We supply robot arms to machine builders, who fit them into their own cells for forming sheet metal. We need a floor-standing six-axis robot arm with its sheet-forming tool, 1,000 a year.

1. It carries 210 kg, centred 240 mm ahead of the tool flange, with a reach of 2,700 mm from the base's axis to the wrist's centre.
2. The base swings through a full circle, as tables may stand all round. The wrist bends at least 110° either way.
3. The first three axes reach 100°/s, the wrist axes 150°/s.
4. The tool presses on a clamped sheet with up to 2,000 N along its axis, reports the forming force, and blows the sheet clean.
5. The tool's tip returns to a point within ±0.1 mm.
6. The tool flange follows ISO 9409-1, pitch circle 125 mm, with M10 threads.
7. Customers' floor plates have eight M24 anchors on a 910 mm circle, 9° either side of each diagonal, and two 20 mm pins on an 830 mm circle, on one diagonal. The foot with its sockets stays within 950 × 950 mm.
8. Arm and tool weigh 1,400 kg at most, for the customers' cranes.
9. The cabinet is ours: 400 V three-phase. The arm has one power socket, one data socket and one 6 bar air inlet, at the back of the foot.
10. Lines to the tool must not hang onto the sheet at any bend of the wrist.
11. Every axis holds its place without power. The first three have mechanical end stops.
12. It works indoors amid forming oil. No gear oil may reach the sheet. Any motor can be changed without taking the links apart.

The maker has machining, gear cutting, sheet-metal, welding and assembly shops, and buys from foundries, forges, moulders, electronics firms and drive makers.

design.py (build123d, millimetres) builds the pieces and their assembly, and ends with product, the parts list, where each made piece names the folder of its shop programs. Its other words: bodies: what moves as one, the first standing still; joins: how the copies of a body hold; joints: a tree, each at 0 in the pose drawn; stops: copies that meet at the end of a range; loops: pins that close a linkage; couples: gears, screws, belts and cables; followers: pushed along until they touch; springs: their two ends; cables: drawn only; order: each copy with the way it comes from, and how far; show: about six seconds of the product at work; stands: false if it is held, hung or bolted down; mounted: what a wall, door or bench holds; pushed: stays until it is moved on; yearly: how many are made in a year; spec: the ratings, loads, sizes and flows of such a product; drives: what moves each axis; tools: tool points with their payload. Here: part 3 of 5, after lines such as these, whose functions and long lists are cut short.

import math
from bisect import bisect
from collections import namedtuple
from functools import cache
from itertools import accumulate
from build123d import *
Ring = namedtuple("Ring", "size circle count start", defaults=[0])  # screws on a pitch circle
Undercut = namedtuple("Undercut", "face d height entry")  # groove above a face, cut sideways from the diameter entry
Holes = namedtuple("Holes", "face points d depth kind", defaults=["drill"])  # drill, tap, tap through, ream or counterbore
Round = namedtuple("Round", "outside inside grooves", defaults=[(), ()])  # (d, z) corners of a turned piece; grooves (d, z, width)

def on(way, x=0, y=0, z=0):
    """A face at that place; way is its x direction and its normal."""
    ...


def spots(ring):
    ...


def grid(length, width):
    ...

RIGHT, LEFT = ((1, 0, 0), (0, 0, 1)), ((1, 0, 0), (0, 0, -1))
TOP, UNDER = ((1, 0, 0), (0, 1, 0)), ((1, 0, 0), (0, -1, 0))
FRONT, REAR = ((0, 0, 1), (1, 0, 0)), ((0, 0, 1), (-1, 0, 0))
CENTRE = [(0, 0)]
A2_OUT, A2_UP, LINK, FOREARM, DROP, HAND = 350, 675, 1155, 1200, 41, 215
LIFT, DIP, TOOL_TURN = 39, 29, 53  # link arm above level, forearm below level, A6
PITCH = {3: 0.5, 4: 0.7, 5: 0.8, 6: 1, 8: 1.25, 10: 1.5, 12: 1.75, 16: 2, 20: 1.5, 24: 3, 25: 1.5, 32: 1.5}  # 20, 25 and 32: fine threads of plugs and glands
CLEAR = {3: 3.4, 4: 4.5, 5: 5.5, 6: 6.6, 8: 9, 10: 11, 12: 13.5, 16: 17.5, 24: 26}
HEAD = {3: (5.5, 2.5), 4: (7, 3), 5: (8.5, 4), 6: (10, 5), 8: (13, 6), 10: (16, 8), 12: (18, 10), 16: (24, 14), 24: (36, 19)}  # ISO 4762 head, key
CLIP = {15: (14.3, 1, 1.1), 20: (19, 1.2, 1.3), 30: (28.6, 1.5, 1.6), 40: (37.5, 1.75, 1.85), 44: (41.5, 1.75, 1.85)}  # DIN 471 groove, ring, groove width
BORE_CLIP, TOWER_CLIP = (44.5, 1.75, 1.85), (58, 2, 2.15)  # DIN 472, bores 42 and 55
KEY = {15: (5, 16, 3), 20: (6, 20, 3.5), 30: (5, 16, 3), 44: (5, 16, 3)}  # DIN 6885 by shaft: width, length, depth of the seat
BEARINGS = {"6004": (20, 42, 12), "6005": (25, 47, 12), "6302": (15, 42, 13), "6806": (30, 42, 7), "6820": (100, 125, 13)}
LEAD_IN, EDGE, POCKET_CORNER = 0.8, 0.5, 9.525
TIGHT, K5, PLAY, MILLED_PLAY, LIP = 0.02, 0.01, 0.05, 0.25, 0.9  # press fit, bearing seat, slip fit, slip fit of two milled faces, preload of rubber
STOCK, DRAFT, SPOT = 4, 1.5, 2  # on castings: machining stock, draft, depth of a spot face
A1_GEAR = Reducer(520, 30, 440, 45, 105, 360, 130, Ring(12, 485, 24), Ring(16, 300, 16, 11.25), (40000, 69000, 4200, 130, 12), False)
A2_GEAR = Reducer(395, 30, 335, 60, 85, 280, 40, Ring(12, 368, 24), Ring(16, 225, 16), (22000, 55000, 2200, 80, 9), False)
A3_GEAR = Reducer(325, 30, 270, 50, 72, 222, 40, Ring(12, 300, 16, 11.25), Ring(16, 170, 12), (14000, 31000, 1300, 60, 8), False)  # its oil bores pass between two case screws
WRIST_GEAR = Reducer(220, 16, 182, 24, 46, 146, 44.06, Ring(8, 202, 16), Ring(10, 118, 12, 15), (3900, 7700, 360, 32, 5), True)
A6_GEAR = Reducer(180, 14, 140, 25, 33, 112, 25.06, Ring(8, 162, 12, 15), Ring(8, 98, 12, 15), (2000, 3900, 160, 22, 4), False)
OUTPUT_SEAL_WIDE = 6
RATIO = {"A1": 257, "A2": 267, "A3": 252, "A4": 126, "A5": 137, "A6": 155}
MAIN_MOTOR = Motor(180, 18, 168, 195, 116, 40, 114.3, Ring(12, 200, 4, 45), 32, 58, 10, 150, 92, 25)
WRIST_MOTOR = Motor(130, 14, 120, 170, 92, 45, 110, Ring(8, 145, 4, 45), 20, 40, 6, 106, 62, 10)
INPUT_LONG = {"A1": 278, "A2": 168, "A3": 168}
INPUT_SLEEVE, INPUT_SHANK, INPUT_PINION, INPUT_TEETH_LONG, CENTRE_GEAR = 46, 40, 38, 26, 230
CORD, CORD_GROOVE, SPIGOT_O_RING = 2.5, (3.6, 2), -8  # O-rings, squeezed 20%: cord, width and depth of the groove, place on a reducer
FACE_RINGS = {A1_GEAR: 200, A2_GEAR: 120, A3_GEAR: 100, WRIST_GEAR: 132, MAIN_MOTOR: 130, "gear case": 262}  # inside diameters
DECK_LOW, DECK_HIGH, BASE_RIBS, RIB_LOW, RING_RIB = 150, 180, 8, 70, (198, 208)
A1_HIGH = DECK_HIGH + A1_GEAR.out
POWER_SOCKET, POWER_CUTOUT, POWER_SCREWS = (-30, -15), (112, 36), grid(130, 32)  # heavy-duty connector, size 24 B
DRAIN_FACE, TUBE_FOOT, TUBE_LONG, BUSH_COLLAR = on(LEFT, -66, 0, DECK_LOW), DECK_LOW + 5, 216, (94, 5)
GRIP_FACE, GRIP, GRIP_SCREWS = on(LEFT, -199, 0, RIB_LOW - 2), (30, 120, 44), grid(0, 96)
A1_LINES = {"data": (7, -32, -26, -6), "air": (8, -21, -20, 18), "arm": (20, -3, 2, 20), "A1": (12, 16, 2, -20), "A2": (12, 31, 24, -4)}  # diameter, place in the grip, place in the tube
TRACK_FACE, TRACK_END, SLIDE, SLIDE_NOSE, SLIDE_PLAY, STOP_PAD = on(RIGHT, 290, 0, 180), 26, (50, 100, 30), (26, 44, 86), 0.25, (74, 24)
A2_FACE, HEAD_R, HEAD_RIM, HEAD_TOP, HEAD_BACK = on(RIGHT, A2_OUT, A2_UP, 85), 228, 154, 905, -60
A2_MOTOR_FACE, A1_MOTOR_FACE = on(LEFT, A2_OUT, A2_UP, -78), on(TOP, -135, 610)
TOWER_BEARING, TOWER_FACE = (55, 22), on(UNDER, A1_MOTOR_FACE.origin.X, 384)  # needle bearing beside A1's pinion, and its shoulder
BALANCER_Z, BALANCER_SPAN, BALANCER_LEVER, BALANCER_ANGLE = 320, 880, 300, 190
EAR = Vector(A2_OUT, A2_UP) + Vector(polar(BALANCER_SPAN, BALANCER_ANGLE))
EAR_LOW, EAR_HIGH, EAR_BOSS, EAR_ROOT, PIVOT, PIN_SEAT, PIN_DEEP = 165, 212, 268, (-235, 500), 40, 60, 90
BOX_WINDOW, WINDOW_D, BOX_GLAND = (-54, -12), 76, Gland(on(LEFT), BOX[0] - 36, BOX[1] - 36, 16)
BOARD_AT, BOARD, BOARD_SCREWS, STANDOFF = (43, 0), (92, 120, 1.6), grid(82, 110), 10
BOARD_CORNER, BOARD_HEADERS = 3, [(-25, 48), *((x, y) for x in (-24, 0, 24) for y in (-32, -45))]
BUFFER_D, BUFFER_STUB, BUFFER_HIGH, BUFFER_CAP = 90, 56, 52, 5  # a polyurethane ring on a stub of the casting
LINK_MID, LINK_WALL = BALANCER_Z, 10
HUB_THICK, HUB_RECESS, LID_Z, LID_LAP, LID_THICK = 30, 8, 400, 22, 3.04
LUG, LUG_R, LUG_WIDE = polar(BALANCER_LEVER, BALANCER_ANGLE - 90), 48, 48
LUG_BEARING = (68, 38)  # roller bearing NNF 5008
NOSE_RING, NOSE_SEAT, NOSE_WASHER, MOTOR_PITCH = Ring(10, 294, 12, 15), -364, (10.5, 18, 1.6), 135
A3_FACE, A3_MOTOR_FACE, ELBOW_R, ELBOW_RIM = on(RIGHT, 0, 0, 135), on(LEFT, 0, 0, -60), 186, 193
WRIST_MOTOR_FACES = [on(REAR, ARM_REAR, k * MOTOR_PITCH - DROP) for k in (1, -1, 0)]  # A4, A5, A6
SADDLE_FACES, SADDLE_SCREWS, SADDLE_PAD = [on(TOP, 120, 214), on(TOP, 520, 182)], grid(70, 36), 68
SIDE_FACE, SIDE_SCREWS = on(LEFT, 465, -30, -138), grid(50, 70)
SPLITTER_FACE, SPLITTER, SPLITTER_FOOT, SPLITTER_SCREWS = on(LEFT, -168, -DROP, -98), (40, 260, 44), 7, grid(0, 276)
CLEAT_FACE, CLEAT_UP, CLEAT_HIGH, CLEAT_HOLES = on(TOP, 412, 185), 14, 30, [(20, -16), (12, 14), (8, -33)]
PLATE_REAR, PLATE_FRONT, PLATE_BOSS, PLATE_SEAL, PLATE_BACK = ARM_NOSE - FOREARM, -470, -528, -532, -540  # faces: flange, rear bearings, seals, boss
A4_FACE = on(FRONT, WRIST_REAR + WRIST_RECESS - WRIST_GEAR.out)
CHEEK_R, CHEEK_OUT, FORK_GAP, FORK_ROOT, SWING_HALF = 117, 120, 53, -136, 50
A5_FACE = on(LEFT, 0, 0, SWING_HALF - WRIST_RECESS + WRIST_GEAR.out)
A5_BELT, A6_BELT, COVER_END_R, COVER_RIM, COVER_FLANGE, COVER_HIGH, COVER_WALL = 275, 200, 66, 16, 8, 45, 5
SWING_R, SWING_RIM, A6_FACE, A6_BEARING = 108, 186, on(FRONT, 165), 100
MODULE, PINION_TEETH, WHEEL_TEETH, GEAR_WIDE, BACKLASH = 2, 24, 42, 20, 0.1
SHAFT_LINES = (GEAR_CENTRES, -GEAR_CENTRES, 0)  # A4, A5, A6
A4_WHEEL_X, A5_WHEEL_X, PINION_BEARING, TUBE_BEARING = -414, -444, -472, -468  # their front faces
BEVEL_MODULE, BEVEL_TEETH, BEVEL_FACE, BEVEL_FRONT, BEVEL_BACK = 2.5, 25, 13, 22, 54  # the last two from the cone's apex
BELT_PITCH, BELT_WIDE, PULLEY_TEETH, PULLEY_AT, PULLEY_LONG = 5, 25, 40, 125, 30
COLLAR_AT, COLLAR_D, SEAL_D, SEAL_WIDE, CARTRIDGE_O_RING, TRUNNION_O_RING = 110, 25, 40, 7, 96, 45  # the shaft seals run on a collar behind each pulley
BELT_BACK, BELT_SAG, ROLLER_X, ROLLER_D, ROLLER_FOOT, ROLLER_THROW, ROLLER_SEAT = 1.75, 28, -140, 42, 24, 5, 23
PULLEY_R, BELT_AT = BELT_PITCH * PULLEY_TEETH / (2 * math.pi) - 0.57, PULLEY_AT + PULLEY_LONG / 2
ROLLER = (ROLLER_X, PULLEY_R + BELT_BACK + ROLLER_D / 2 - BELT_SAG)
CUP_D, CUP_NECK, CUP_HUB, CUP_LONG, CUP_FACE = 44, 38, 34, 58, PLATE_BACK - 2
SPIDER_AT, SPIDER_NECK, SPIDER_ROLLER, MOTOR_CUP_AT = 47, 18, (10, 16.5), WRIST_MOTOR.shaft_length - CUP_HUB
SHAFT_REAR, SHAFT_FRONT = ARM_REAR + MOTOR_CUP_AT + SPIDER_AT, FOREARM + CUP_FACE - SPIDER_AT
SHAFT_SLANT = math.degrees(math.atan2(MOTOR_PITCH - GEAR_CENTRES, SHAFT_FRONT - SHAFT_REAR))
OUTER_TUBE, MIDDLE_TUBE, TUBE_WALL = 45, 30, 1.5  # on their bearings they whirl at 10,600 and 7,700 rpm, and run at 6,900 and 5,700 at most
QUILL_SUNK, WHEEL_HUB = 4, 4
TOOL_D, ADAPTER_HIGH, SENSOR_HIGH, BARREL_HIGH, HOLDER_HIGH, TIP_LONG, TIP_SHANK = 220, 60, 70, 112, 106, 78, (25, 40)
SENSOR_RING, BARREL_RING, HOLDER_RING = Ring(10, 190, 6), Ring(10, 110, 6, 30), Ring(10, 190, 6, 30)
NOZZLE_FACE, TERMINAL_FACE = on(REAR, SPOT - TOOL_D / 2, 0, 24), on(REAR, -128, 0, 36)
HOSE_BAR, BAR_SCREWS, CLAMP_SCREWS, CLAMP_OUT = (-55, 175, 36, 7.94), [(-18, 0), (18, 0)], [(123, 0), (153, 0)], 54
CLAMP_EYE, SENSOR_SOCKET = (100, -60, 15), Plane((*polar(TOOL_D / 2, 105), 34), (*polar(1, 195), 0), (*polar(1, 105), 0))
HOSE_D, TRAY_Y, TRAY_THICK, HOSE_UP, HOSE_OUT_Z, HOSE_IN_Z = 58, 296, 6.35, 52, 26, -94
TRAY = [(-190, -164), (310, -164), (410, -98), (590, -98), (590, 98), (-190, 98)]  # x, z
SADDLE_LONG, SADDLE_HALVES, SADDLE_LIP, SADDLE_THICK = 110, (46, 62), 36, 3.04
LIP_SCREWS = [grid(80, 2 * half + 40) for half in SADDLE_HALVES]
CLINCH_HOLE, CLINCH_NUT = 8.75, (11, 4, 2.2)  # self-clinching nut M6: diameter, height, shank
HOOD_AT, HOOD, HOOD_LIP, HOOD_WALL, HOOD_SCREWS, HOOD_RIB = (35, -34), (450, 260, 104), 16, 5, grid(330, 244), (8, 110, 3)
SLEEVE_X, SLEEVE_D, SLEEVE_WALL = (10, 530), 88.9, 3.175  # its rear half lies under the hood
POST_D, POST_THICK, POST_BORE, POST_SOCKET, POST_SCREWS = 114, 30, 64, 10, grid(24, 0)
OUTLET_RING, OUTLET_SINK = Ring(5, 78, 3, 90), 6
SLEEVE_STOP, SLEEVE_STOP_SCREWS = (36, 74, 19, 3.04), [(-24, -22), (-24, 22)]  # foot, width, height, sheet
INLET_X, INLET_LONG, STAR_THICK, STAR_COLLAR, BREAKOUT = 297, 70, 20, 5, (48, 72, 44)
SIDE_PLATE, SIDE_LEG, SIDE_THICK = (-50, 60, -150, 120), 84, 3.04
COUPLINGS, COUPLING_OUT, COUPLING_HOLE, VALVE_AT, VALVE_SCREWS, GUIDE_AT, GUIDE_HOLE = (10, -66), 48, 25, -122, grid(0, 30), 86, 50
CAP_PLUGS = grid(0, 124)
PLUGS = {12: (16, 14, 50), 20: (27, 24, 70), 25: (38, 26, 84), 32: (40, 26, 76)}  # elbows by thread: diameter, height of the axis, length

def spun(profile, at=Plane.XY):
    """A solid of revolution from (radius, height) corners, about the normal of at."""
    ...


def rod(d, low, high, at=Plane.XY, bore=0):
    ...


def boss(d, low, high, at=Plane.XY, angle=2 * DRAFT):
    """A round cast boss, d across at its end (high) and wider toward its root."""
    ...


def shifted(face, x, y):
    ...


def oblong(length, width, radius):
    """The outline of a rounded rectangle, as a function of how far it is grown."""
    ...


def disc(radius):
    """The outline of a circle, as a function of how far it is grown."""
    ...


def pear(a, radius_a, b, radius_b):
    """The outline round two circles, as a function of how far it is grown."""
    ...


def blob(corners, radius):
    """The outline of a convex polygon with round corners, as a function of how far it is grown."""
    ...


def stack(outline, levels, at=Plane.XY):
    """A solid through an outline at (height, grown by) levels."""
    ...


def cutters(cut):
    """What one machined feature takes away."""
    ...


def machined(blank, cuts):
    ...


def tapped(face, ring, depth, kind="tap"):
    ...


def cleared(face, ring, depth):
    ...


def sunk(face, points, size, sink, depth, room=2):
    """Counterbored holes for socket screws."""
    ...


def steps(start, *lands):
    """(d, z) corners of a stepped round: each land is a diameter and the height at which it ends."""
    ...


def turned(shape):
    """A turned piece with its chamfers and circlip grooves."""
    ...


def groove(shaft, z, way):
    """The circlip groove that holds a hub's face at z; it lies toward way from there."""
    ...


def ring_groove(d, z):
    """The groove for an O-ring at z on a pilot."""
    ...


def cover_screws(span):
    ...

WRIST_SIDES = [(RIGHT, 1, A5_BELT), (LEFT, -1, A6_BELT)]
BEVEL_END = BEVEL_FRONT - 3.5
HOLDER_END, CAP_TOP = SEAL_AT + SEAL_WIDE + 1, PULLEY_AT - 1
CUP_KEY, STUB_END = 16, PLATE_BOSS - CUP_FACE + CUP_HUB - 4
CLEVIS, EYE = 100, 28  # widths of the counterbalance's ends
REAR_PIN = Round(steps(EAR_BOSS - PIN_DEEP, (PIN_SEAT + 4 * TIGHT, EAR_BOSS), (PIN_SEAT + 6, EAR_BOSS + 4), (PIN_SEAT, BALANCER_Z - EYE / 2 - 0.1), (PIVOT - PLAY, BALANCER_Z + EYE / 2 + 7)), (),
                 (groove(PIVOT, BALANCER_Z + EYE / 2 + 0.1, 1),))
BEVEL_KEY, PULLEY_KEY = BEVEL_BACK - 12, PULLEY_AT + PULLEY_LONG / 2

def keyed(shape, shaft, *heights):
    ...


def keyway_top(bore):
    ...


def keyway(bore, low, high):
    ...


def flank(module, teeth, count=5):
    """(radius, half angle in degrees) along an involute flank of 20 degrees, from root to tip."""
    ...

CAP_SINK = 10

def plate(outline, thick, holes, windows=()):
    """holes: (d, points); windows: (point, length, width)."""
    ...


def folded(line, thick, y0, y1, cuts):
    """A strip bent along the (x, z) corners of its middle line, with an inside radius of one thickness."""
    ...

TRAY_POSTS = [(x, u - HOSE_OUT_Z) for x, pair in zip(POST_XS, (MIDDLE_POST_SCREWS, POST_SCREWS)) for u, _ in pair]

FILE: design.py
TRAY_STOP = [(SLEEVE_X[0] + x, y - HOSE_OUT_Z) for x, y in SLEEVE_STOP_SCREWS]
TRAY_INLET = [(INLET_X + u, -HOSE_IN_Z) for u, _ in POST_SCREWS]
TRAY_LIPS = [(face.origin.X + x, y) for face, lips in zip(SADDLE_FACES, LIP_SCREWS) for x, y in lips]
TRAY_HOOD = [(HOOD_AT[0] + x, y - HOOD_AT[1]) for x, y in HOOD_SCREWS]


def make_tray():
    return plate(blob([(x, -z) for x, z in TRAY[::-1]], 30)(), TRAY_THICK, [(CLEAR[6], TRAY_POSTS + TRAY_INLET + TRAY_LIPS), (5, TRAY_HOOD + TRAY_STOP)])


def make_hose_bar():
    x0, x1, wide, thick = HOSE_BAR
    return plate(Pos((x0 + x1) / 2, 0) * oblong(x1 - x0, wide, 12)(), thick, [(CLEAR[8], BAR_SCREWS + CLAMP_SCREWS)])


def saddle_fold(k):
    face, half = SADDLE_FACES[k], SADDLE_HALVES[k]
    low, high = SADDLE_THICK / 2, TRAY_Y - face.origin.Y - SADDLE_THICK / 2
    line = [(-half - SADDLE_LIP, high), (-half, high), (-half, low), (half, low), (half, high), (half + SADDLE_LIP, high)]
    cuts = [Holes(on(RIGHT, 0, 0, z + low), [(y, x) for x, y in points], d, SADDLE_THICK) for z, points, d in ((low, SADDLE_SCREWS, CLEAR[8]), (high, LIP_SCREWS[k], CLINCH_HOLE))]
    if k:  # for the breakout's screw
        cuts.append(Holes(cuts[0].face, CENTRE, CLEAR[8], SADDLE_THICK))
    return line, SADDLE_THICK, -SADDLE_LONG / 2, SADDLE_LONG / 2, cuts


def make_rear_saddle():
    return folded(*saddle_fold(0))


def make_front_saddle():
    return folded(*saddle_fold(1))


LEG_FACE = Plane((SIDE_PLATE[0] + SIDE_THICK / 2, 0, COUPLING_OUT), (0, 1, 0), (1, 0, 0))
SIDE_FOLD = ([(SIDE_PLATE[0], SIDE_LEG), (SIDE_PLATE[0], SIDE_THICK / 2), (SIDE_PLATE[1], SIDE_THICK / 2)], SIDE_THICK, *SIDE_PLATE[2:],
             [Holes(on(RIGHT, 0, 0, SIDE_THICK), SIDE_SCREWS, CLEAR[6], SIDE_THICK), Holes(LEG_FACE, [(y, 0) for y in COUPLINGS], COUPLING_HOLE, SIDE_THICK),
              Holes(shifted(LEG_FACE, VALVE_AT, 0), VALVE_SCREWS, CLEAR[6], SIDE_THICK), Holes(LEG_FACE, [(GUIDE_AT, 0)], GUIDE_HOLE, SIDE_THICK)])


def make_coupling_bracket():
    return folded(*SIDE_FOLD)


def sleeve_stop_fold():
    foot, wide, high, thick = SLEEVE_STOP
    line = [(-foot, thick / 2), (-thick / 2, thick / 2), (-thick / 2, high)]
    return line, thick, -wide / 2, wide / 2, [Holes(on(RIGHT, 0, 0, thick), SLEEVE_STOP_SCREWS, CLEAR[5], thick)]


def make_sleeve_stop():
    """An angle behind the sleeve, below the lines; the spring seat comes home on it, and its top edge keeps the sleeve from turning."""
    return folded(*sleeve_stop_fold())


def make_resolver_board():
    return plate(oblong(*BOARD[:2], BOARD_CORNER)(), BOARD[2], [(3.2, BOARD_SCREWS)])


# ---------------------------------------------------------------- bought: reducers


def gear_layout(gear):
    """Outside diameter and width of the main bearings, and the heights of their lower faces and of the seal's."""
    seal = gear.out - 16
    wide = (seal + gear.spigot) // 5
    return (gear.pilot + gear.hub) // 2 + 2, wide, (2 - gear.spigot, seal - wide - 1), seal


@cache
def make_reducer_case(gear):
    bore, wide, (first, second), _ = gear_layout(gear)
    shape = Round(steps(-gear.spigot, (gear.pilot - PLAY, 0), (gear.flange, gear.thick), (gear.pilot - PLAY, gear.out - 10)), steps(-gear.spigot, (bore, first + wide), (bore - 3, second), (bore, gear.out - 10)))
    with BuildPart() as case:
        add(machined(turned(shape), [cleared(on(RIGHT, 0, 0, gear.thick), gear.case, gear.thick)]))
        for height in {o_ring_height(gear), SPIGOT_O_RING}:
            d, z, wide = ring_groove(gear.pilot, height)
            add(rod(gear.pilot + 2, z, z + wide, bore=d), mode=Mode.SUBTRACT)
    return case.part


def o_ring_height(gear):
    return gear.thick + 8 if gear.through else SPIGOT_O_RING


@cache
def make_pilot_ring(d, z):
    with BuildPart() as ring:
        with Locations((0, 0, z)):
            Torus((d + CORD) / 2 - CORD_GROOVE[1], CORD / 2)
    return ring.part


def make_o_ring(gear):
    return make_pilot_ring(gear.pilot, o_ring_height(gear))


def make_box_ring():
    path = Pos(0, 0, CORD_GROOVE[1] - CORD / 2) * oblong(*BOX_GLAND[1:])().outer_wire()
    with BuildPart() as ring:
        with BuildSketch(Plane(path @ 0, z_dir=path % 0)):
            Circle(CORD / 2)
        sweep(path=path)
    return ring.part


def face_groove(unit, z):
    middle, (wide, deep) = FACE_RINGS[unit] + CORD, CORD_GROOVE
    return Undercut(on(RIGHT, 0, 0, z - deep), middle + wide, deep, middle - wide)


@cache
def make_face_ring(unit):
    """From the face that it seals."""
    with BuildPart() as ring:
        with Locations((0, 0, CORD / 2 - CORD_GROOVE[1])):
            Torus((FACE_RINGS[unit] + CORD) / 2, CORD / 2)
    return ring.part


@cache
def make_reducer_carrier(gear):
    """Output flange with the cycloidal discs between the main bearings; their lobes are left out."""
    bore, wide, (first, second), _ = gear_layout(gear)
    clip = gear.out - QUILL_SUNK
    inside = [(gear.bore, -12), (gear.bore + 8, -4), *([(gear.bore, clip - 9), (38, clip - 7), (42, gear.out)] if gear.through else [(gear.bore, gear.out)])]
    shape = Round(steps(-gear.spigot, (gear.hub - PLAY, first + wide + PLAY), (bore - 4, second - PLAY), (gear.hub - PLAY, gear.out)), steps(-gear.spigot, *inside))
    if gear.through:
        bolts = sunk(on(LEFT, 0, 0, -gear.spigot), spots(gear.carrier), gear.carrier.size, 10, gear.spigot + gear.out)
        return machined(turned(shape._replace(grooves=((BORE_CLIP[0], clip, BORE_CLIP[2]),))), [*bolts, face_groove(gear, gear.out)])
    if gear in FACE_RINGS:
        return machined(turned(shape), [carrier_threads(gear), face_groove(gear, gear.out)])
    with BuildPart() as closed:
        add(turned(shape))
        add(rod(gear.bore + 2, gear.out - 8, gear.out))
    return machined(closed.part, [carrier_threads(gear)])


def carrier_threads(gear):
    return tapped(on(RIGHT, 0, 0, gear.out), gear.carrier, 2 * gear.carrier.size)


@cache
def make_main_bearing(gear):
    bore, wide, _, _ = gear_layout(gear)
    return rod(bore, 0, wide, bore=gear.hub)


@cache
def make_lip_seal(shaft, outside, wide):
    r, big = shaft / 2, outside / 2
    return spun([(r + 1, 0), (big, 0), (big, wide), (big - 2, wide), (big - 2, 2), (r + 3, 2), (r + 2.5, wide - 1), (r - LIP, wide - 1), (r - LIP, wide - 2)])


def make_output_seal(gear):
    return make_lip_seal(gear.hub - PLAY, gear_layout(gear)[0], OUTPUT_SEAL_WIDE)


def input_journal(gear, reach):
    """The lands of an input gear that run inside the carrier."""
    d = round(gear.bore)
    return (d, -12 + PLAY), (d + 7, -4 - PLAY), (d, reach)


@cache
def make_input_gear(length):
    """Keyed sleeve for a main motor's shaft, shank and pinion, from the motor's flange; the teeth are left out."""
    end = MAIN_MOTOR.shaft_length
    shape = Round(steps(8, (INPUT_SLEEVE, end + 14), (INPUT_SHANK, length - INPUT_TEETH_LONG), (INPUT_PINION, length)), steps(8, (MAIN_MOTOR.shaft, end), (CLEAR[8], length - 20), (15, length)))
    with BuildPart() as gear:
        add(turned(shape))
        add(Solid.make_box(MAIN_MOTOR.shaft / 2 + 3.3, MAIN_MOTOR.key, end, on(RIGHT, 0, -MAIN_MOTOR.key / 2)), mode=Mode.SUBTRACT)
    return gear.part


def make_centre_gear():
    return turned(Round(steps(-A1_GEAR.spigot - 20, (CENTRE_GEAR, -A1_GEAR.spigot - 1), *((d - 0.06, z) for d, z in input_journal(A1_GEAR, 20))), steps(-A1_GEAR.spigot - 20, (106, 20))))


def make_a4_input():
    wheel = A4_WHEEL_X - A4_FACE.origin.X
    end = wheel - GEAR_WIDE - 5
    return keyed(Round(steps(end, (44 - TIGHT, wheel), (50, wheel + 3), *input_journal(WRIST_GEAR, 32)), steps(end, (34, 32)), (groove(44, wheel - GEAR_WIDE, -1),)), 44, wheel - GEAR_WIDE / 2)


def make_a5_input():
    hub = A5_FACE.origin.Z - PULLEY_AT
    return keyed(Round(steps(hub - PULLEY_LONG - 3.5, (20, hub), (COLLAR_D, 1 - WRIST_GEAR.spigot), *input_journal(WRIST_GEAR, 32)), (), (groove(20, hub - PULLEY_LONG, -1),)), 20, hub - PULLEY_LONG / 2)


def make_a6_input():
    apex = -A6_FACE.origin.X
    shape = Round(steps(apex + BEVEL_END, (20, apex + BEVEL_BACK), (25 + K5, apex + A6_BEARING + 12), (31, -A6_GEAR.spigot - 2), *input_journal(A6_GEAR, 16)), (), (groove(20, apex + BEVEL_FRONT, -1),))
    return keyed(shape, 20, apex + BEVEL_KEY)


# ---------------------------------------------------------------- bought: servo motors, shaft along +Z from the flange


def motor_bearing(motor):
    """Journal, outside diameter, and the heights of the two bearings."""
    return motor.shaft + 3, 2 * motor.shaft + 8, (-14, -motor.length + 2)


def motor_sockets(motor):
    """Power and resolver."""
    return [Plane((-motor.body / 2, y, 28 - motor.length), (0, 0, 1), (-1, 0, 0)) for y in (-16, 16)]


@cache
def make_motor_case(motor):
    journal, outside, (front, rear) = motor_bearing(motor)
    end = -motor.length - motor.cap_length
    with BuildPart() as case:
        for top, bottom, inset in ((-motor.thick, -34, 0), (-34, 56 - motor.length, 4), (56 - motor.length, -motor.length, 0)):
            with BuildSketch(Plane.XY.offset(bottom)) as outline:
                Rectangle(motor.body - inset, motor.body - inset)
                across = motor.bolts.circle - HEAD[motor.bolts.size][0] - 5 - inset
                Rectangle(across, across, rotation=45, mode=Mode.INTERSECT)
                fillet(outline.vertices(), 8)
            extrude(amount=top - bottom)
        with BuildSketch():
            RectangleRounded(motor.flange, motor.flange, 14)
            with Locations(*spots(motor.bolts)):
                Circle(CLEAR[motor.bolts.size] / 2, mode=Mode.SUBTRACT)
        extrude(amount=-motor.thick)
        add(rod(motor.pilot - PLAY, 0, 4))
        add(spun([(0, end), (motor.cap / 2 - 10, end), (motor.cap / 2 - 2, end + 8), (motor.cap / 2, -motor.length), (0, -motor.length)]))
        add(boss(0.3 * motor.cap, end + 1, end - 3, angle=30))
        add(rod(motor.cap + 2, -motor.length - 9, -motor.length - 8, bore=motor.cap - 3), mode=Mode.SUBTRACT)  # seam of the resolver's cap
        for spot in spots(Ring(6, (motor.cap + across) / 2, 4, 45)):  # heads of the tie screws
            add(on(LEFT, *spot, -motor.length) * make_screw(6, 4))
        room = steps(end + 5, (62, rear - 2), (outside - 6, rear), (outside, rear + 14), (motor.stator, front - 2), (outside, 0), (journal + 0.2, 5))
        add(spun([(0, end + 5), *((d / 2, z) for d, z in room), (0, 5)]), mode=Mode.SUBTRACT)
        for socket in motor_sockets(motor):
            add(rod(20, -6, 1, socket), mode=Mode.SUBTRACT)
        if motor in FACE_RINGS:
            add(cutters(face_groove(motor, 0)), mode=Mode.SUBTRACT)
    return case.part


@cache
def make_motor_stator(motor):
    rear = 58 - motor.length
    return turned(Round(steps(rear, (motor.stator - 10, rear + 14), (motor.stator, -34), (motor.stator - 10, -20)), steps(rear, (motor.rotor + 2, -20))))


@cache
def make_motor_brake(motor):
    return rod(motor.stator, 16 - motor.length, 52 - motor.length, bore=motor.shaft + 12)


@cache
def make_motor_resolver(motor):
    return rod(62, -motor.length - 26, -motor.length - 6, bore=motor.shaft + 1)


@cache
def make_motor_bearing(motor):
    journal, outside, _ = motor_bearing(motor)
    return rod(outside, 0, 14, bore=journal + 0.04)


@cache
def make_motor_rotor(motor):
    journal, _, (front, rear) = motor_bearing(motor)
    shape = Round(steps(-motor.length - 28, (motor.shaft, rear), (journal, rear + 14 + PLAY), (journal + 8, 72 - motor.length), (motor.rotor, -34), (journal + 8, front - PLAY), (journal, MOTOR_CUP_AT), (motor.shaft, motor.shaft_length)))
    with BuildPart() as rotor:
        add(turned(shape))
        with BuildSketch(Plane((0, 0, motor.shaft_length / 2 + 4), (0, 0, 1), (1, 0, 0))):
            SlotOverall(motor.shaft_length - 14, motor.key)
        extrude(amount=motor.shaft / 2 + 2.5)
        add(rod(8, motor.shaft_length - 24, motor.shaft_length), mode=Mode.SUBTRACT)
    return rotor.part


@cache
def make_angle_plug(thread):
    """A round connector on an angled socket; the lead leaves along +X."""
    d, axis, length = PLUGS[thread]
    with BuildPart() as plug:
        add(turned(Round(steps(-5, (thread, 0), (d + 2, 5), (d - 3, axis)))))
        add(turned(Round(steps(-d / 2 - 1, (d - 1, 18), (d + 2, 36), (d - 1, length - 12), (d - 6, length)))).moved(on(FRONT, 0, 0, axis).location))
    return plug.part


# ---------------------------------------------------------------- bought: counterbalance, along +X from the rear eye

BALANCER_SHUT = BALANCER_SPAN - BALANCER_LEVER
PISTON, PISTON_ROD, STROKE, ACCUMULATORS = (50, 36), 32, 360, [(70, 54), (70, -54)]
EYE_HEAD, EYE_BALL = (92, 24), 53  # the eye holds a spherical plain bearing GE 40, ISO 12240-1
GLAND = 46 + PISTON[1] + STROKE
PORTS = [*(Holes(on(REAR, GLAND - 40, y, z), CENTRE, 25, 16, "tap") for y, z in ACCUMULATORS), Holes(on(RIGHT, GLAND - 20, 70, 78), CENTRE, 12, 10, "tap")]

def make_balancer_cylinder():
    """The outer ring of the eye's bearing is drawn in one with it."""
    with BuildPart() as cylinder:
        add(spun([(0, 32), (44, 32), (48, 36), (48, GLAND + 26), (42, GLAND + 32), (0, GLAND + 32)], on(FRONT)))
        add(rod(EYE_HEAD[0], -EYE_HEAD[1] / 2, EYE_HEAD[1] / 2))
        add(stack(oblong(156, 60, 20), [(GLAND - 40, 0), (GLAND, 0)], on(FRONT, 0, 70)))
        Sphere((EYE_BALL + PLAY) / 2, mode=Mode.SUBTRACT)
        add(rod(PISTON[0], 46, GLAND, on(FRONT)), mode=Mode.SUBTRACT)
        add(rod(PISTON_ROD, GLAND - 1, GLAND + 40, on(FRONT)), mode=Mode.SUBTRACT)
    return machined(cylinder.part, PORTS)


def make_balancer_ball():
    """The inner ring of the eye's bearing; it tilts with the rear pin when the ear bends."""
    with BuildPart() as ball:
        Sphere(EYE_BALL / 2)
        add(rod(EYE_HEAD[0], -EYE / 2, EYE / 2, bore=PIVOT), mode=Mode.INTERSECT)
    return ball.part


def make_balancer_rod():
    """From its pin."""
    piston = 47 - BALANCER_SHUT
    with BuildPart() as piston_rod:
        add(rod(PISTON[0] - 0.1, piston, piston + PISTON[1], on(FRONT)))
        add(rod(PISTON_ROD - 0.1, piston + 1, -90, on(FRONT)))
        add(stack(pear((-74, 0), 26, (0, 0), 38), [(-CLEVIS / 2, 0), (CLEVIS / 2, 0)]))
        Box(148, 120, LUG_WIDE + 2 * STOCK + 2, mode=Mode.SUBTRACT)
        for side in (1, -1):
            add(rod(LUG_BEARING[0] + 6, side * (LUG_WIDE / 2 + 0.2), side * (CLEVIS / 2 - 1)))
        add(rod(PIVOT - PLAY - 2 * TIGHT, -CLEVIS, CLEVIS), mode=Mode.SUBTRACT)
    return piston_rod.part


@cache
def make_accumulator():
    with BuildPart() as vessel:
        add(rod(78, 16, 220))
        fillet(vessel.edges().filter_by(GeomType.CIRCLE), 30)
        add(rod(32, 0, 20))
        add(rod(25, -14, 0))
    return vessel.part


def make_pressure_gauge():
    return turned(Round(steps(-9, (12, 0), (17, 10), (50, 32))))


# ---------------------------------------------------------------- bought: drive parts and small parts


def cup_screw(bore):
    return Holes(on(FRONT, CUP_NECK / 2, 0, CUP_KEY), CENTRE, 6, CUP_NECK / 2 - keyway_top(bore), "tap through")


@cache
def make_cup(bore):
    """Keyed hub and outer race of a tripod joint."""
    d, reach = SPIDER_ROLLER
    with BuildPart() as cup:
        add(turned(Round(steps(0, (CUP_NECK, CUP_HUB), (CUP_D, CUP_LONG)))))
        add([rod(bore, 0, CUP_HUB + 1), keyway(bore, 0, CUP_HUB + 1)], mode=Mode.SUBTRACT)
        with BuildSketch(Plane.XY.offset(CUP_HUB + 4)):
            Circle(SPIDER_NECK / 2 + 2)
            with PolarLocations(0, 3):
                Rectangle(reach + 1.5, d + 0.2, align=(Align.MIN, Align.CENTER))
        extrude(amount=CUP_LONG, mode=Mode.SUBTRACT)
    return machined(cup.part, [cup_screw(bore)])


@cache
def make_drive_tube(d, span):
    """A tube with a spider at each end; rollers and needles are drawn in one with it."""
    end = [(0, -6), (SPIDER_NECK / 2, -6), (SPIDER_NECK / 2, 30), (d / 2, 38)]
    with BuildPart() as tube:
        add(spun([*end, *((r, span - z) for r, z in end[::-1])]))
        add(rod(d - 2 * TUBE_WALL, 42, span - 42), mode=Mode.SUBTRACT)
        add(rod(3, -6, 42), mode=Mode.SUBTRACT)  # vent
        for z in (0, span):
            for angle in (0, 120, 240):
                add(Rot(0, 0, angle) * rod(SPIDER_ROLLER[0], 5, SPIDER_ROLLER[1], on(FRONT, 0, 0, z)))
    return tube.part


@cache
def make_joint_boot():
    """From the joint's centre; its folds and clamping bands are left out."""
    with BuildPart() as boot:
        Sphere(CUP_D / 2 + 4)
        Sphere(CUP_D / 2 + 2, mode=Mode.SUBTRACT)
        split(bisect_by=Plane.XY.offset(6))
        add(rod(SPIDER_NECK, 0, CUP_D), mode=Mode.SUBTRACT)
    return boot.part


@cache
def make_bevel(bore):
    """A mitre gear, its cone's apex at the origin; a tooth and the keyway lie on +X. The curve of its teeth is left out."""
    cone = BEVEL_MODULE * BEVEL_TEETH / math.sqrt(2)  # slant length of the pitch cone, and of the back cone
    side = flank(BEVEL_MODULE, BEVEL_TEETH * math.sqrt(2), 4)
    side = [(side[0][0] - 1, side[0][1]), *side]
    heel = [Vector(u / math.sqrt(2), v, (2 * cone - u) / math.sqrt(2)) for u, v in (polar(r, way * a) for way in (-1, 1) for r, a in side[::-way])]
    toe, root = 1 - BEVEL_FACE / cone, cone - 1.25 * BEVEL_MODULE
    r, z = root / math.sqrt(2), (2 * cone - root) / math.sqrt(2)
    tooth = Solid.make_loft([Wire.make_polygon([p * share for p in heel]) for share in (toe, 0.995)], ruled=True)
    with BuildPart() as gear:
        add(spun([(bore / 2, BEVEL_FRONT), (r * BEVEL_FRONT / z, BEVEL_FRONT), (r, z), (r - 4, z + 4), (bore / 2 + 6, z + 4), (bore / 2 + 5, BEVEL_BACK - 2), (bore / 2 + 3.4, BEVEL_BACK), (bore / 2, BEVEL_BACK)]))
        with PolarLocations(0, BEVEL_TEETH):
            add(tooth)
        add(keyway(bore, 0, BEVEL_BACK), mode=Mode.SUBTRACT)
    return gear.part


@cache
def make_pulley():
    with BuildPart() as pulley:
        add(turned(Round(steps(0, (70, 1.5), (2 * PULLEY_R, PULLEY_LONG - 1.5), (70, PULLEY_LONG)), steps(0, (20, PULLEY_LONG)))))
        with BuildSketch(Plane.XY.offset(1.5)):
            with PolarLocations(PULLEY_R - 0.55, PULLEY_TEETH):
                Circle(1.6)
        extrude(amount=PULLEY_LONG - 3, mode=Mode.SUBTRACT)
        add(keyway(20, 0, PULLEY_LONG), mode=Mode.SUBTRACT)
    return pulley.part


def belt_runs(span, out):
    """The three straight runs, that far out from the belt's inner face: under both pulleys, from the far pulley to the roller, and on to the near pulley."""
    roller, far, apart, r = Vector(ROLLER), Vector(-span, 0), ROLLER[1] + BELT_SAG, PULLEY_R + out
    a, b = (Vector(polar(1, math.degrees(math.atan2(to.Y, to.X) + way * math.acos(apart / to.length)))) for to, way in ((roller - far, 1), (roller, -1)))
    return (Vector(0, -r), Vector(-span, -r)), (far + a * r, roller - a * (apart - r)), (roller - b * (apart - r), b * r)


def make_belt(span):
    """HTD 5M; its teeth are drawn on the free runs only."""
    with BuildPart() as belt:
        with BuildSketch():
            for out, mode in ((BELT_BACK, Mode.ADD), (0, Mode.SUBTRACT)):
                under, rising, falling = runs = belt_runs(span, out)
                with BuildLine():
                    for run in runs:
                        Line(*run)
                    ThreePointArc(under[1], (-span - PULLEY_R - out, 0), rising[0])
                    ThreePointArc(rising[1], (ROLLER_X, PULLEY_R + out - BELT_SAG), falling[0])
                    ThreePointArc(falling[1], (PULLEY_R + out, 0), under[0])
                make_face(mode=mode)
            for start, end in belt_runs(span, -0.5):
                with Locations(*(start + (end - start).normalized() * run for run in range(3 * BELT_PITCH, round((end - start).length) - 14, BELT_PITCH))):
                    Circle(1.5)
        extrude(amount=BELT_WIDE / 2, both=True)
    return belt.part


@cache
def make_tension_roller():
    """Its eccentric sets the belt's sag from 23 to 33; the running ring is drawn in one with it."""
    high = PULLEY_AT + PULLEY_LONG - CHEEK_OUT
    return machined(turned(Round(steps(0, (ROLLER_FOOT, high - PULLEY_LONG), (ROLLER_D, high)))), sunk(on(RIGHT, 0, 0, high), [(ROLLER_THROW, 0)], 8, high - ROLLER_SEAT, high))


@cache
def make_bearing_ring(name, outer):
    bore, outside, wide = BEARINGS[name]
    race = bore + 0.32 * (outside - bore)
    with BuildPart() as ring:
        if outer:
            add(rod(outside, 0, wide, bore=race + 0.06))
            add(rod(race + 3.06, wide / 3 - 0.03, 2 * wide / 3 + 0.03), mode=Mode.SUBTRACT)
        else:
            add(rod(race, 0, wide, bore=bore))
            add(rod(race + 3, wide / 3, 2 * wide / 3, bore=bore))
    return ring.part


@cache
def make_sleeve(bore, outside, length):
    return rod(outside, 0, length, bore=bore)


@cache
def make_circlip(bore, outside, thick):
    with BuildPart() as clip:
        add(rod(outside, 0, thick, bore=bore))
        with Locations((-outside / 2, 0)):
            Box(outside, 3, 3 * thick, mode=Mode.SUBTRACT)
    return clip.part


def make_shaft_clip(shaft):
    return make_circlip(CLIP[shaft][0], shaft + 4 + shaft // 20, CLIP[shaft][1])


@cache
def make_screw(size, length):
    head, key = HEAD[size]
    with BuildPart() as screw:
        add(spun([(0, -length), (size / 2 - 0.5, -length), (size / 2, 0.5 - length), (size / 2, 0), (head / 2, 0), (head / 2, 0.9 * size), (head / 2 - 0.1 * size, size), (0, size)]))
        with BuildSketch(Plane.XY.offset(size)):
            RegularPolygon(key / 2, 6, major_radius=False)
        extrude(amount=-0.55 * size, mode=Mode.SUBTRACT)
    return screw.part


@cache
def make_set_screw(length):
    with BuildPart() as screw:
        add(spun([(0, -length), (2, -length), (3, 1 - length), (3, 0), (0, 0)]))
        with BuildSketch():
            RegularPolygon(1.5, 6, major_radius=False)
        extrude(amount=-3, mode=Mode.SUBTRACT)
    return screw.part


@cache
def make_oil_plug(size, length):
    with BuildPart() as plug:
        add(turned(Round(steps(-length, (size, 0), (size + 5, 5)))))
        with BuildSketch(Plane.XY.offset(5)):
            RegularPolygon(size / 4, 6, major_radius=False)
        extrude(amount=-7, mode=Mode.SUBTRACT)
    return plug.part


def make_drain_union():
    return turned(Round(steps(-30, (14, -14), (20, 0), (26, 6), (22, 24))))


@cache
def make_gauge_cartridge(feeler):
    """Its sprung feeler is drawn in one with it, at rest; the probe pushes it 6 further."""
    return turned(Round(((1, -feeler), *steps(1.5 - feeler, (4, -7), (8, 0), (16, 8), (13, 18)))))


@cache
def make_buffer():
    return turned(Round(steps(0, (BUFFER_D, BUFFER_HIGH), (BUFFER_STUB + 8, BUFFER_HIGH + BUFFER_CAP)), steps(0, (BUFFER_STUB, BUFFER_HIGH), (CLEAR[10], BUFFER_HIGH + BUFFER_CAP))))


@cache
def make_stop_pad():
    return plate(oblong(STOP_PAD[0] + LIP, STOP_PAD[1], POCKET_CORNER)(), SLIDE[2], [])


@cache
def make_clinch_nut():
    d, high, shank = CLINCH_NUT
    return turned(Round(steps(-shank, (CLINCH_HOLE + 4 * TIGHT, 0), (d, high)), steps(-shank, (6, high))))


@cache
def make_grommet():
    return turned(Round(steps(-3, (GUIDE_HOLE + 7, 0), (GUIDE_HOLE, LID_THICK), (GUIDE_HOLE + 7, LID_THICK + 3)), steps(-3, (GUIDE_HOLE - 6, LID_THICK + 3))))


@cache
def make_standoff():
    with BuildPart() as post:
        with BuildSketch():
            RegularPolygon(2.75, 6, major_radius=False)
        extrude(amount=STANDOFF)
        add(rod(3, -6, 0))
        add(rod(3, STANDOFF - 7, STANDOFF), mode=Mode.SUBTRACT)
    return post.part


def make_earth_bolt():
    return turned(Round(steps(-20, (8, 0), (16, 10), (8, 20))))


def make_lead_bush(hole, length, ways):
    """A slit rubber plug that grips each line in a hole of its own."""
    return plate(disc(hole / 2 + LIP)(), length, [(d, [(x, y)]) for d, x, y in ways])


def make_harness_grip():
    ways = [Holes(on(FRONT, GRIP[0] / 2, y, GRIP[2] / 2), CENTRE, d, GRIP[0]) for d, y, _, _ in A1_LINES.values()]
    return machined(plate(oblong(*GRIP[:2], 4)(), GRIP[2], [(CLEAR[8], GRIP_SCREWS)]), ways)


def make_power_socket():
    with BuildPart() as socket:
        add(plate(oblong(140, 44, 4)(), 5, [(CLEAR[4], POWER_SCREWS)]))
        add(stack(oblong(120, 42, 5), [(0, 0), (29, 0)]))
        add(stack(oblong(108, 34, 3), [(-22, 0), (0, 0)]))
    return socket.part


@cache
def make_coupling(behind, ahead):
    """A round bulkhead connector: collar on the sheet's face, thread through it."""
    return turned(Round(steps(-behind, (22, -16), (COUPLING_HOLE, 0), (36, 8), (30, ahead - 14), (24, ahead))))


@cache
def make_coupling_nut(length):
    return turned(Round(steps(0, (36, length)), steps(0, (COUPLING_HOLE, length))))


VALVE_THREADS = Holes(on(RIGHT), VALVE_SCREWS, 6, 12, "tap")
SENSOR_THREADS, SENSOR_PORT = tapped(on(RIGHT, 0, 0, SENSOR_HIGH), BARREL_RING, 20), Holes(SENSOR_SOCKET, CENTRE, 12, 8, "tap")


def make_valve_block():
    return machined(stack(oblong(48, 66, 5), [(-96, 0), (0, 0)]), [VALVE_THREADS])


def make_force_sensor():
    with BuildPart() as sensor:
        add(turned(Round(steps(-4, (144 - PLAY, 0), (TOOL_D, SENSOR_HIGH - 6), (160, SENSOR_HIGH)), steps(-4, (56, SENSOR_HIGH - 5), (80, SENSOR_HIGH)))))
        add(stack(oblong(60, 84, 14), [(2, -5), (8, 0), (56, 0), (62, -5)], on(RIGHT, 126)))  # electronics
        add(stack(oblong(30, 70, 8), [(-30, 0), (0, 0)], TERMINAL_FACE))  # terminal box
    return machined(sensor.part, [*sunk(on(RIGHT, 0, 0, SENSOR_HIGH), spots(SENSOR_RING), 10, SENSOR_HIGH - 20, SENSOR_HIGH), SENSOR_THREADS, SENSOR_PORT])


def make_splitter():
    with BuildPart() as block:
        add(plate(oblong(30, SPLITTER[1] + 32, 8)(), SPLITTER_FOOT, [(CLEAR[6], SPLITTER_SCREWS)]))
        add(stack(oblong(*SPLITTER[:2], 4), [(0, 0), (SPLITTER[2], 0)]))
    return block.part


def make_line_breakout():
    return plate(oblong(*BREAKOUT[:2], 4)(), BREAKOUT[2], [(CLEAR[8], CENTRE)])


def make_harness_cleat():
    return machined(plate(oblong(84, 30, 4)(), CLEAT_HIGH, [(CLEAR[8], CENTRE)]), [Holes(on(TOP, x, 15, CLEAT_UP), CENTRE, d + 0.2, 30) for d, x in CLEAT_HOLES])


INLET_THREADS, OUTLET_THREADS = Holes(on(LEFT), POST_SCREWS, 6, 14, "tap"), tapped(on(LEFT), OUTLET_RING, 12)


def make_inlet_clamp():
    half = INLET_LONG / 2
    with BuildPart() as clamp:
        add(on(FRONT, 0, 0, HOSE_UP) * turned(Round(steps(-half, (74, 5), (62, half)), steps(-half, (40, half)))))
        add(stack(oblong(46, 34, 5), [(0, 0), (HOSE_UP - 23, 0)]))
    return machined(clamp.part, [INLET_THREADS])


@cache
def make_cable_star():
    """It grips the hose's last corrugations, and its collar takes the hose's pull; the ways for the lines are left out."""
    return turned(Round(steps(-STAR_COLLAR, (POST_BORE - 1, 0), (HOSE_D + 1 + LIP, STAR_THICK))))


def make_hose_outlet():
    """Ball ring in its socket, from the post's outer face."""
    shape = Round((*steps(-14, (POST_BORE + 0.1, 0), (92, 62)), (78, 76), (78, 92), (104, 100), (104, 116)), ((HOSE_D + 1, -14), (HOSE_D + 1, 70), (HOSE_D + 8, 100), (HOSE_D + 24, 116)))
    return machined(turned(shape), [OUTLET_THREADS])


def make_hose_clamp():
    """From the face of its foot; the hose runs along Y."""
    shell = Round(steps(-66, (104, -54), (94, -20), (102, 20), (94, 54), (104, 66)), steps(-66, (HOSE_D + 1, 66)))
    with BuildPart() as clamp:
        add(on(TOP, 0, 0, CLAMP_OUT) * turned(shell))
        add(stack(oblong(54, 36, 5), [(0, 0), (20, 0)]))
        add(rod(10, 46, CLAMP_EYE[0] - CLAMP_EYE[2], on(FRONT, 0, CLAMP_EYE[1], CLAMP_OUT)))
        with Locations((*CLAMP_EYE[:2], CLAMP_OUT)):
            Torus(CLAMP_EYE[2], 6)
        add(cutters(CLAMP_THREADS), mode=Mode.SUBTRACT)
    return clamp.part


CLAMP_THREADS = Holes(on(LEFT), grid(CLAMP_SCREWS[1][0] - CLAMP_SCREWS[0][0], 0), 8, 15, "tap")


@cache
def make_protector():
    """Its rib lies in a corrugation of the hose."""
    return turned(Round(((70, -22), (82, -12), (82, 12), (70, 22)), ((HOSE_D + 7, -22), (HOSE_D, -6), (HOSE_D, -1.5), (HOSE_D - 5, -1), (HOSE_D - 5, 1), (HOSE_D, 1.5), (HOSE_D, 6), (HOSE_D + 7, 22))))


# ---------------------------------------------------------------- where everything sits

GROUND = Rot(0, 0, 180)
COLUMN = GROUND * Rot(90, 0, 0)
LINK_ARM = COLUMN * Pos(A2_OUT, A2_UP) * Rot(0, 0, LIFT)
ARM = LINK_ARM * Pos(LINK, 0) * Rot(0, 0, -LIFT - DIP)
WRIST = ARM * Pos(FOREARM, -DROP)
SWING = WRIST * Rot(0, 0, DIP - 90)
TOOL = SWING * Rot(-TOOL_TURN, 0, 0) * Plane((HAND, 0, 0), (0, 0, -1), (1, 0, 0)).location

PIECES, PLACES, BODIES, JOINS = {}, {}, {"base": []}, []


def at(frame, face):
    return frame * face.location


def up(frame, z):
    return frame * Pos(0, 0, z)


def over(frame):
    """The same place, turned over about its X."""
    return frame * Rot(180, 0, 0)


def each(frame, points, z=0):
    return [frame * Pos(x, y, z) for x, y in points]


def point(frame, *xyz):
    return list((frame * Pos(Vector(*xyz))).position)


def way(frame, *xyz):
    return list(Vector(point(frame, *xyz)) - frame.position)


def normal(frame):
    return way(frame, 0, 0, 1)


def item(name, entry, *where):
    """Lists a piece; where alternates a body and the place or places of its copies on that body. Returns the copies' names."""
    PIECES[name] = entry if "bought" in entry else {"folder": name.lower().replace(" ", "_"), **entry}
    names = []
    for owner, places in zip(where[::2], where[1::2]):
        for place in places if isinstance(places, list) else [places]:
            PLACES.setdefault(name, []).append(place)
            names.append(f"{name}-{len(PLACES[name])}")
            BODIES.setdefault(owner, []).append(names[-1])
    return names


def made(material, finish, **more):
    return {"material": material, "finish": finish, **more}


def bought(name, grams, finish="steel", material="steel", **more):
    return {"bought": name, "grams": round(grams, 1), "finish": finish, "material": material, **more}


def thread(d, face, depth, male=False):
    return {"male": male, "d": d, "pitch": PITCH[d], "from": list(face.origin), "to": list(face.offset(-depth).origin)}


def threads(holes):
    return [thread(holes.d, shifted(holes.face, *p), holes.depth) for p in holes.points]


def screws(name, size, length, owner, places):
    return item(name, {"bought": f"ISO4762 M{size}x{length}", "finish": "zinc steel"}, owner, places)


def join(how, copies, *hosts):
    """Each copy to its host, or all to the one host."""
    JOINS.extend([copy, hosts[k % len(hosts)], how] for k, copy in enumerate(copies))


def bearing(name, grams):
    return {"bought": f"BEARING {name}"} if name < "61" else bought("sealed ball bearing {} 2RS, {} x {} x {}".format(name, *BEARINGS[name]), grams)


def circlip(shaft):
    return bought(f"external circlip DIN 471 {shaft} x {CLIP[shaft][1]}", shaft ** 2 / 250, "blackened steel", "spring steel")


def key(shaft):
    return bought("parallel key DIN 6885 A {0} x {0} x {1}".format(*KEY[shaft]), 0.007 * KEY[shaft][0] ** 2 * KEY[shaft][1])


def shaft_seal(shaft):
    return bought(f"rotary shaft seal {shaft} x {SEAL_D} x {SEAL_WIDE}", 12, *RUBBER)


def o_ring(d):
    return bought(f"O-ring {d} x {CORD}", d / 35, *RUBBER)


def drive_shaft(grams, *look, **more):
    return bought("universal drive shaft with two plunging tripod joints on needle rollers, hardened, greased for life and booted, 60 N m, balanced to G 6.3", grams, *look, **more)


def motor_unit(motor, share, *look, **more):
    rating = "7 kW continuous, 1.05 N m/A, 32 N m rated, 95 peak, to 5500 rpm" if motor is MAIN_MOTOR else "3 kW continuous, 0.8 N m/A, 9.5 N m rated, 30 peak, to 7000 rpm"
    return bought(f"AC servo motor 400 V {rating}, flange {motor.flange}, with 24 V brake and resolver", 1000 * motor.kg * share, *look, **more)


def gear_unit(axis, grams, *look, **more):
    return bought(f"cycloidal reducer, case {GEARS[axis].flange}, ratio {RATIO[axis]}, {TORQUE[axis][0]} N m rated", grams, *look, **more)


RED, BLACK, GREY, ANODISED = "#b8161e paint", "#1e1e20 paint", "#8d8b88 paint", "#1e1e20 anodised"
IRON, ALLOY, BAR, SHEET, TEMPERED, MILD = "ductile iron", "aluminium A356", "aluminium 6061-T6", "mild steel S235", "alloy steel 42CrMo4", "structural steel S355"
RUBBER, PLASTIC = ("black rubber", "rubber FKM"), ("#45423f plastic", "PA6")
GEARS = {"A1": A1_GEAR, "A2": A2_GEAR, "A3": A3_GEAR, "A4": WRIST_GEAR, "A5": WRIST_GEAR, "A6": A6_GEAR}
TORQUE = {"A1": (4900, 12000, 123), "A2": (6800, 17000, 115), "A3": (4900, 12000, 112), "A4": (1100, 2700, 179), "A5": (1100, 2700, 172), "A6": (600, 1500, 219)}  # rated, peak, speed
GEAR_AT = {"A1": over(up(GROUND, A1_HIGH)), "A2": at(COLUMN, A2_FACE), "A3": at(ARM, A3_FACE), "A4": at(WRIST, A4_FACE), "A5": at(WRIST, A5_FACE), "A6": at(SWING, A6_FACE)}
CARRIER_AT = {**GEAR_AT, "A2": up(LINK_ARM, A2_FACE.origin.Z), "A3": LINK_ARM * Pos(LINK, 0, A3_FACE.origin.Z), "A5": at(SWING, A5_FACE), "A6": up(TOOL, A6_FACE.origin.X - HAND)}
GEAR_BODIES = {"A1": ("column", "base"), "A2": ("column", "link"), "A3": ("arm", "link"), "A4": ("arm", "wrist"), "A5": ("wrist", "hand"), "A6": ("hand", "tool")}  # case, carrier

# Links
item("Base", made(IRON, BLACK), "base", GROUND)
item("Column", made(IRON, RED), "column", COLUMN)
item("Link arm", made(IRON, RED), "link", LINK_ARM)
item("Arm housing", made(ALLOY, RED), "arm", ARM)
item("Bearing plate", made(ALLOY, RED), "arm", WRIST)
item("Gear case", made(ALLOY, RED), "arm", WRIST)
item("Case O-ring", o_ring(FACE_RINGS["gear case"]), "arm", at(WRIST, on(REAR, PLATE_FRONT)))
NOSE_AT = at(WRIST, on(FRONT, NOSE_SEAT))
item("Nose washer", bought("hardened washer ISO 7092 10, 300 HV", 2, "zinc steel"), "arm", each(NOSE_AT, spots(NOSE_RING)))
screws("Nose screw", 10, 150, "arm", each(NOSE_AT, spots(NOSE_RING), NOSE_WASHER[2]))
item("Wrist body", made(ALLOY, RED), "wrist", WRIST)
item("Swing housing", made(IRON, BLACK), "hand", SWING)
item("Tool flange", made(TEMPERED, "blackened steel"), "tool", TOOL)
COVERS = [at(WRIST, on(way, 0, 0, side * CHEEK_OUT)) for way, side, _ in WRIST_SIDES]
item("Right cover", made(ALLOY, RED), "wrist", COVERS[0])
item("Left cover", made(ALLOY, RED), "wrist", COVERS[1])
screws("Right cover screw", 5, 16, "wrist", each(COVERS[0], cover_screws(A5_BELT), COVER_FLANGE - SPOT))
screws("Left cover screw", 5, 16, "wrist", each(COVERS[1], cover_screws(A6_BELT), COVER_FLANGE - SPOT))

# Reducers. All gears run in oil. A1 to A4 have a filling plug above and a drain below; the wrist body and the hand are turned plug down to drain.
for axis, gear in GEARS.items():
    housing, output = GEAR_BODIES[axis]
    item(f"{axis} reducer case", gear_unit(axis, gear.grams[0], "blackened steel"), housing, GEAR_AT[axis])
    item(f"{axis} reducer carrier", gear_unit(axis, gear.grams[1], threads=[] if gear.through else threads(carrier_threads(gear))), output, CARRIER_AT[axis])
    item(f"{axis} main bearing", gear_unit(axis, gear.grams[2]), housing, [up(GEAR_AT[axis], z) for z in gear_layout(gear)[2]])
    item(f"{axis} output seal", gear_unit(axis, gear.grams[3], *RUBBER), housing, over(up(GEAR_AT[axis], gear_layout(gear)[3] + OUTPUT_SEAL_WIDE)))  # its lip faces the oil
    item(f"{axis} O-ring", gear_unit(axis, gear.grams[4], *RUBBER), housing, GEAR_AT[axis])
    if gear in FACE_RINGS:
        item(f"{axis} face O-ring", gear_unit(axis, FACE_RINGS[gear] / 35, *RUBBER), output, up(CARRIER_AT[axis], gear.out))
screws("A1 case screw", 12, 50, "column", each(GEAR_AT["A1"], spots(A1_GEAR.case), A1_GEAR.thick))
screws("A2 case screw", 12, 50, "column", each(GEAR_AT["A2"], spots(A2_GEAR.case), A2_GEAR.thick))
screws("A3 case screw", 12, 65, "arm", each(GEAR_AT["A3"], spots(A3_GEAR.case), A3_GEAR.thick))
screws("A4 case screw", 8, 35, "arm", each(over(GEAR_AT["A4"]), spots(WRIST_GEAR.case)))
item("Reducer cap", made(BAR, "aluminium"), "wrist", WRIST)
item("Cap O-ring", o_ring(WRIST_GEAR.pilot - 4), "wrist", GEAR_AT["A5"])
item("Cap plug", bought("screw plug M12 with seal", 12, "zinc steel", threads=[thread(12, on(RIGHT), 8, True)]), "wrist", each(WRIST, CAP_PLUGS, CAP_TOP))
screws("A5 case screw", 8, 55, "wrist", each(WRIST, spots(WRIST_GEAR.case), CHEEK_OUT - CAP_SINK))
screws("A6 case screw", 8, 25, "hand", each(GEAR_AT["A6"], spots(A6_GEAR.case), A6_GEAR.thick))
screws("A1 carrier screw", 16, 55, "base", each(CARRIER_AT["A1"], spots(A1_GEAR.carrier), A1_GEAR.out + DECK_HIGH - DECK_LOW))
screws("A2 carrier screw", 16, 55, "link", each(CARRIER_AT["A2"], spots(A2_GEAR.carrier), A2_GEAR.out + HUB_THICK))
screws("A3 carrier screw", 16, 55, "link", each(CARRIER_AT["A3"], spots(A3_GEAR.carrier), A3_GEAR.out + HUB_THICK))
screws("A4 carrier screw", 10, 90, "wrist", each(over(CARRIER_AT["A4"]), spots(WRIST_GEAR.carrier), WRIST_GEAR.spigot - 10))
screws("A5 carrier screw", 10, 80, "hand", each(over(CARRIER_AT["A5"]), spots(WRIST_GEAR.carrier), WRIST_GEAR.spigot - 10))
screws("A6 carrier screw", 8, 20, "tool", each(TOOL, spots(A6_GEAR.carrier), -9))
join("press", item("Cable tube", made(MILD, "steel"), "base", up(GROUND, TUBE_FOOT)), "Base-1")
join("snap", item("Tube bush", made("acetal (POM)", "black plastic"), "base", [over(up(GROUND, TUBE_FOOT)), up(GROUND, TUBE_FOOT + TUBE_LONG)]), "Cable tube-1")
join("press", item("Tube seal", bought("rotary shaft seal 100 x 120 x 12", 70, *RUBBER), "column", over(up(GROUND, 368))), "Column-1")
join("press", item("Pinion seal", bought("rotary shaft seal 40 x 62 x 7", 20, *RUBBER), "arm", up(ARM, 64)), "Arm housing-1")

# Motors
MAIN_AT = [over(at(COLUMN, A1_MOTOR_FACE)) * Rot(0, 0, 180), over(at(COLUMN, A2_MOTOR_FACE)), over(at(ARM, A3_MOTOR_FACE))]
WRIST_AT = [over(at(ARM, face)) for face in WRIST_MOTOR_FACES]
MOTORS = [(f"A{k + 1}", *(("Main", MAIN_MOTOR) if k < 3 else ("Wrist", WRIST_MOTOR)), "column" if k < 2 else "arm", frame) for k, frame in enumerate(MAIN_AT + WRIST_AT)]
for axis, kind, motor, owner, frame in MOTORS:
    item(f"{kind} motor case", motor_unit(motor, 0.25, "#2c2c2e paint", "aluminium", threads=[thread(20, face, 6) for face in motor_sockets(motor)]), owner, frame)
    item(f"{kind} motor stator", motor_unit(motor, 0.37, "copper"), owner, frame)
    item(f"{kind} motor brake", motor_unit(motor, 0.12), owner, frame)
    item(f"{kind} motor resolver", motor_unit(motor, 0.01), owner, frame)
    item(f"{kind} motor bearing", motor_unit(motor, 0.01), owner, [up(frame, z) for z in motor_bearing(motor)[2]])
    item(f"{kind} motor rotor", motor_unit(motor, 0.23, threads=[thread(8, on(RIGHT, 0, 0, motor.shaft_length), 24)]), f"{axis} rotor", frame)
    item("Motor plug", bought("angled circular connector M23, 630 V 30 A, 90 A peak", 120, "nickel", "zinc", threads=[thread(20, on(RIGHT), 5, True)]), owner, [at(frame, face) for face in motor_sockets(motor)])
item("Motor O-ring", motor_unit(MAIN_MOTOR, 0.0002, *RUBBER), "column", MAIN_AT[:2], "arm", MAIN_AT[2])
screws("A1 motor screw", 12, 35, "column", each(over(MAIN_AT[0]), spots(MAIN_MOTOR.bolts), MAIN_MOTOR.thick))
screws("A2 motor screw", 12, 35, "column", each(over(MAIN_AT[1]), spots(MAIN_MOTOR.bolts), MAIN_MOTOR.thick))
screws("A3 motor screw", 12, 35, "arm", each(over(MAIN_AT[2]), spots(MAIN_MOTOR.bolts), MAIN_MOTOR.thick))
screws("Wrist motor screw", 8, 30, "arm", [place for frame in WRIST_AT for place in each(over(frame), spots(WRIST_MOTOR.bolts), WRIST_MOTOR.thick)])
for axis, frame in zip(INPUT_LONG, MAIN_AT):
    reach = INPUT_LONG[axis] - MAIN_MOTOR.shaft_length
    item(f"{axis} input gear", gear_unit(axis, 8 * INPUT_LONG[axis]), f"{axis} rotor", frame)
    item(f"{axis} draw screw", bought(f"socket head draw screw M8 x {reach}", 0.4 * reach, threads=[thread(8, on(RIGHT, 0, 0, 28 - reach), 28, True)]), f"{axis} rotor", up(frame, INPUT_LONG[axis] - 20))
item("A1 centre gear", gear_unit("A1", 7000), "A1 centre", GEAR_AT["A1"])
join("press", item("Tower bearing", bought("needle roller bearing NKS 40, 40 x 55 x 22", 130), "column", at(COLUMN, TOWER_FACE)), "Column-1")
join("snap", item("Tower circlip", bought("internal circlip DIN 472 55 x 2", 8, "blackened steel", "spring steel"), "column", at(COLUMN, TOWER_FACE.offset(TOWER_BEARING[1]))), "Column-1")

# Counterbalance. It is filled to 150 bar with the link upright. With the arm stretched out it stands at 205 bar and pulls 23.8 kN, which takes 6,920 of A2's 11,400 N m.
ROD_EYE = Vector(A2_OUT, A2_UP) + Vector(LUG).rotate(Axis.Z, LIFT)
BALANCER = COLUMN * Pos(EAR.X, EAR.Y, BALANCER_Z) * Rot(0, 0, math.degrees(math.atan2((ROD_EYE - EAR).Y, (ROD_EYE - EAR).X)))
ROD = BALANCER * Pos((ROD_EYE - EAR).length, 0)
DRAWN_OUT = (ROD_EYE - EAR).length - BALANCER_SHUT + 1
COUNTERBALANCE = "hydropneumatic counterbalance cylinder 50/32 x 360, 150 bar, with spherical eye GE 40, two 0.75 l accumulators and gauge"
item("Balancer cylinder", bought(COUNTERBALANCE, 19500, BLACK, threads=[threads(port)[0] for port in PORTS]), "balancer", BALANCER)
item("Balancer ball", bought(COUNTERBALANCE, 160, "chrome"), "column", BALANCER)
item("Balancer rod", bought(COUNTERBALANCE, 6000, "chrome"), "balancer rod", ROD)
item("Accumulator", bought(COUNTERBALANCE, 3500, BLACK, threads=[thread(25, on(RIGHT), 14, True)]), "balancer", [at(BALANCER, port.face) for port in PORTS[:2]])
item("Pressure gauge", bought(COUNTERBALANCE, 150, "chrome", threads=[thread(12, on(RIGHT), 9, True)]), "balancer", at(BALANCER, PORTS[2].face))
join("press", item("Rear pin", made(TEMPERED, "blackened steel"), "column", COLUMN * Pos(EAR)), "Column-1")
screws("Rear pin screw", 12, 35, "column", at(COLUMN, on(LEFT, EAR.X, EAR.Y, EAR_LOW)))
item("Rod pin", made(TEMPERED, "blackened steel"), "balancer rod", ROD)
join("press", ["Rod pin-1"], "Balancer rod-1")
join("press", item("Lug bearing", bought("sealed double-row cylindrical roller bearing NNF 5008, 40 x 68 x 38", 540), "link", LINK_ARM * Pos(*LUG, LINK_MID - LUG_BEARING[1] / 2)), "Link arm-1")
join("snap", item("Pin circlip", circlip(PIVOT), "column", COLUMN * Pos(EAR.X, EAR.Y, REAR_PIN.grooves[0][1]), "balancer rod", over(up(ROD, -CLEVIS / 2))), "Rear pin-1", "Rod pin-1")

# Three jointed shafts through the forearm
PINION_AT = [over(at(WRIST, on(REAR, PLATE_BOSS, y))) for y in SHAFT_LINES]
CUP_AT = [at(WRIST, on(REAR, CUP_FACE, y)) for y in SHAFT_LINES]
SHAFT_AT = [at(ARM * Pos(SHAFT_REAR, face.origin.Y) * Rot(0, 0, -k * SHAFT_SLANT), on(FRONT)) for k, face in zip((1, -1, 0), WRIST_MOTOR_FACES)]
DRIVE_SHAFTS = []  # motor cup, tube, wrist cup, two boots, two set screws
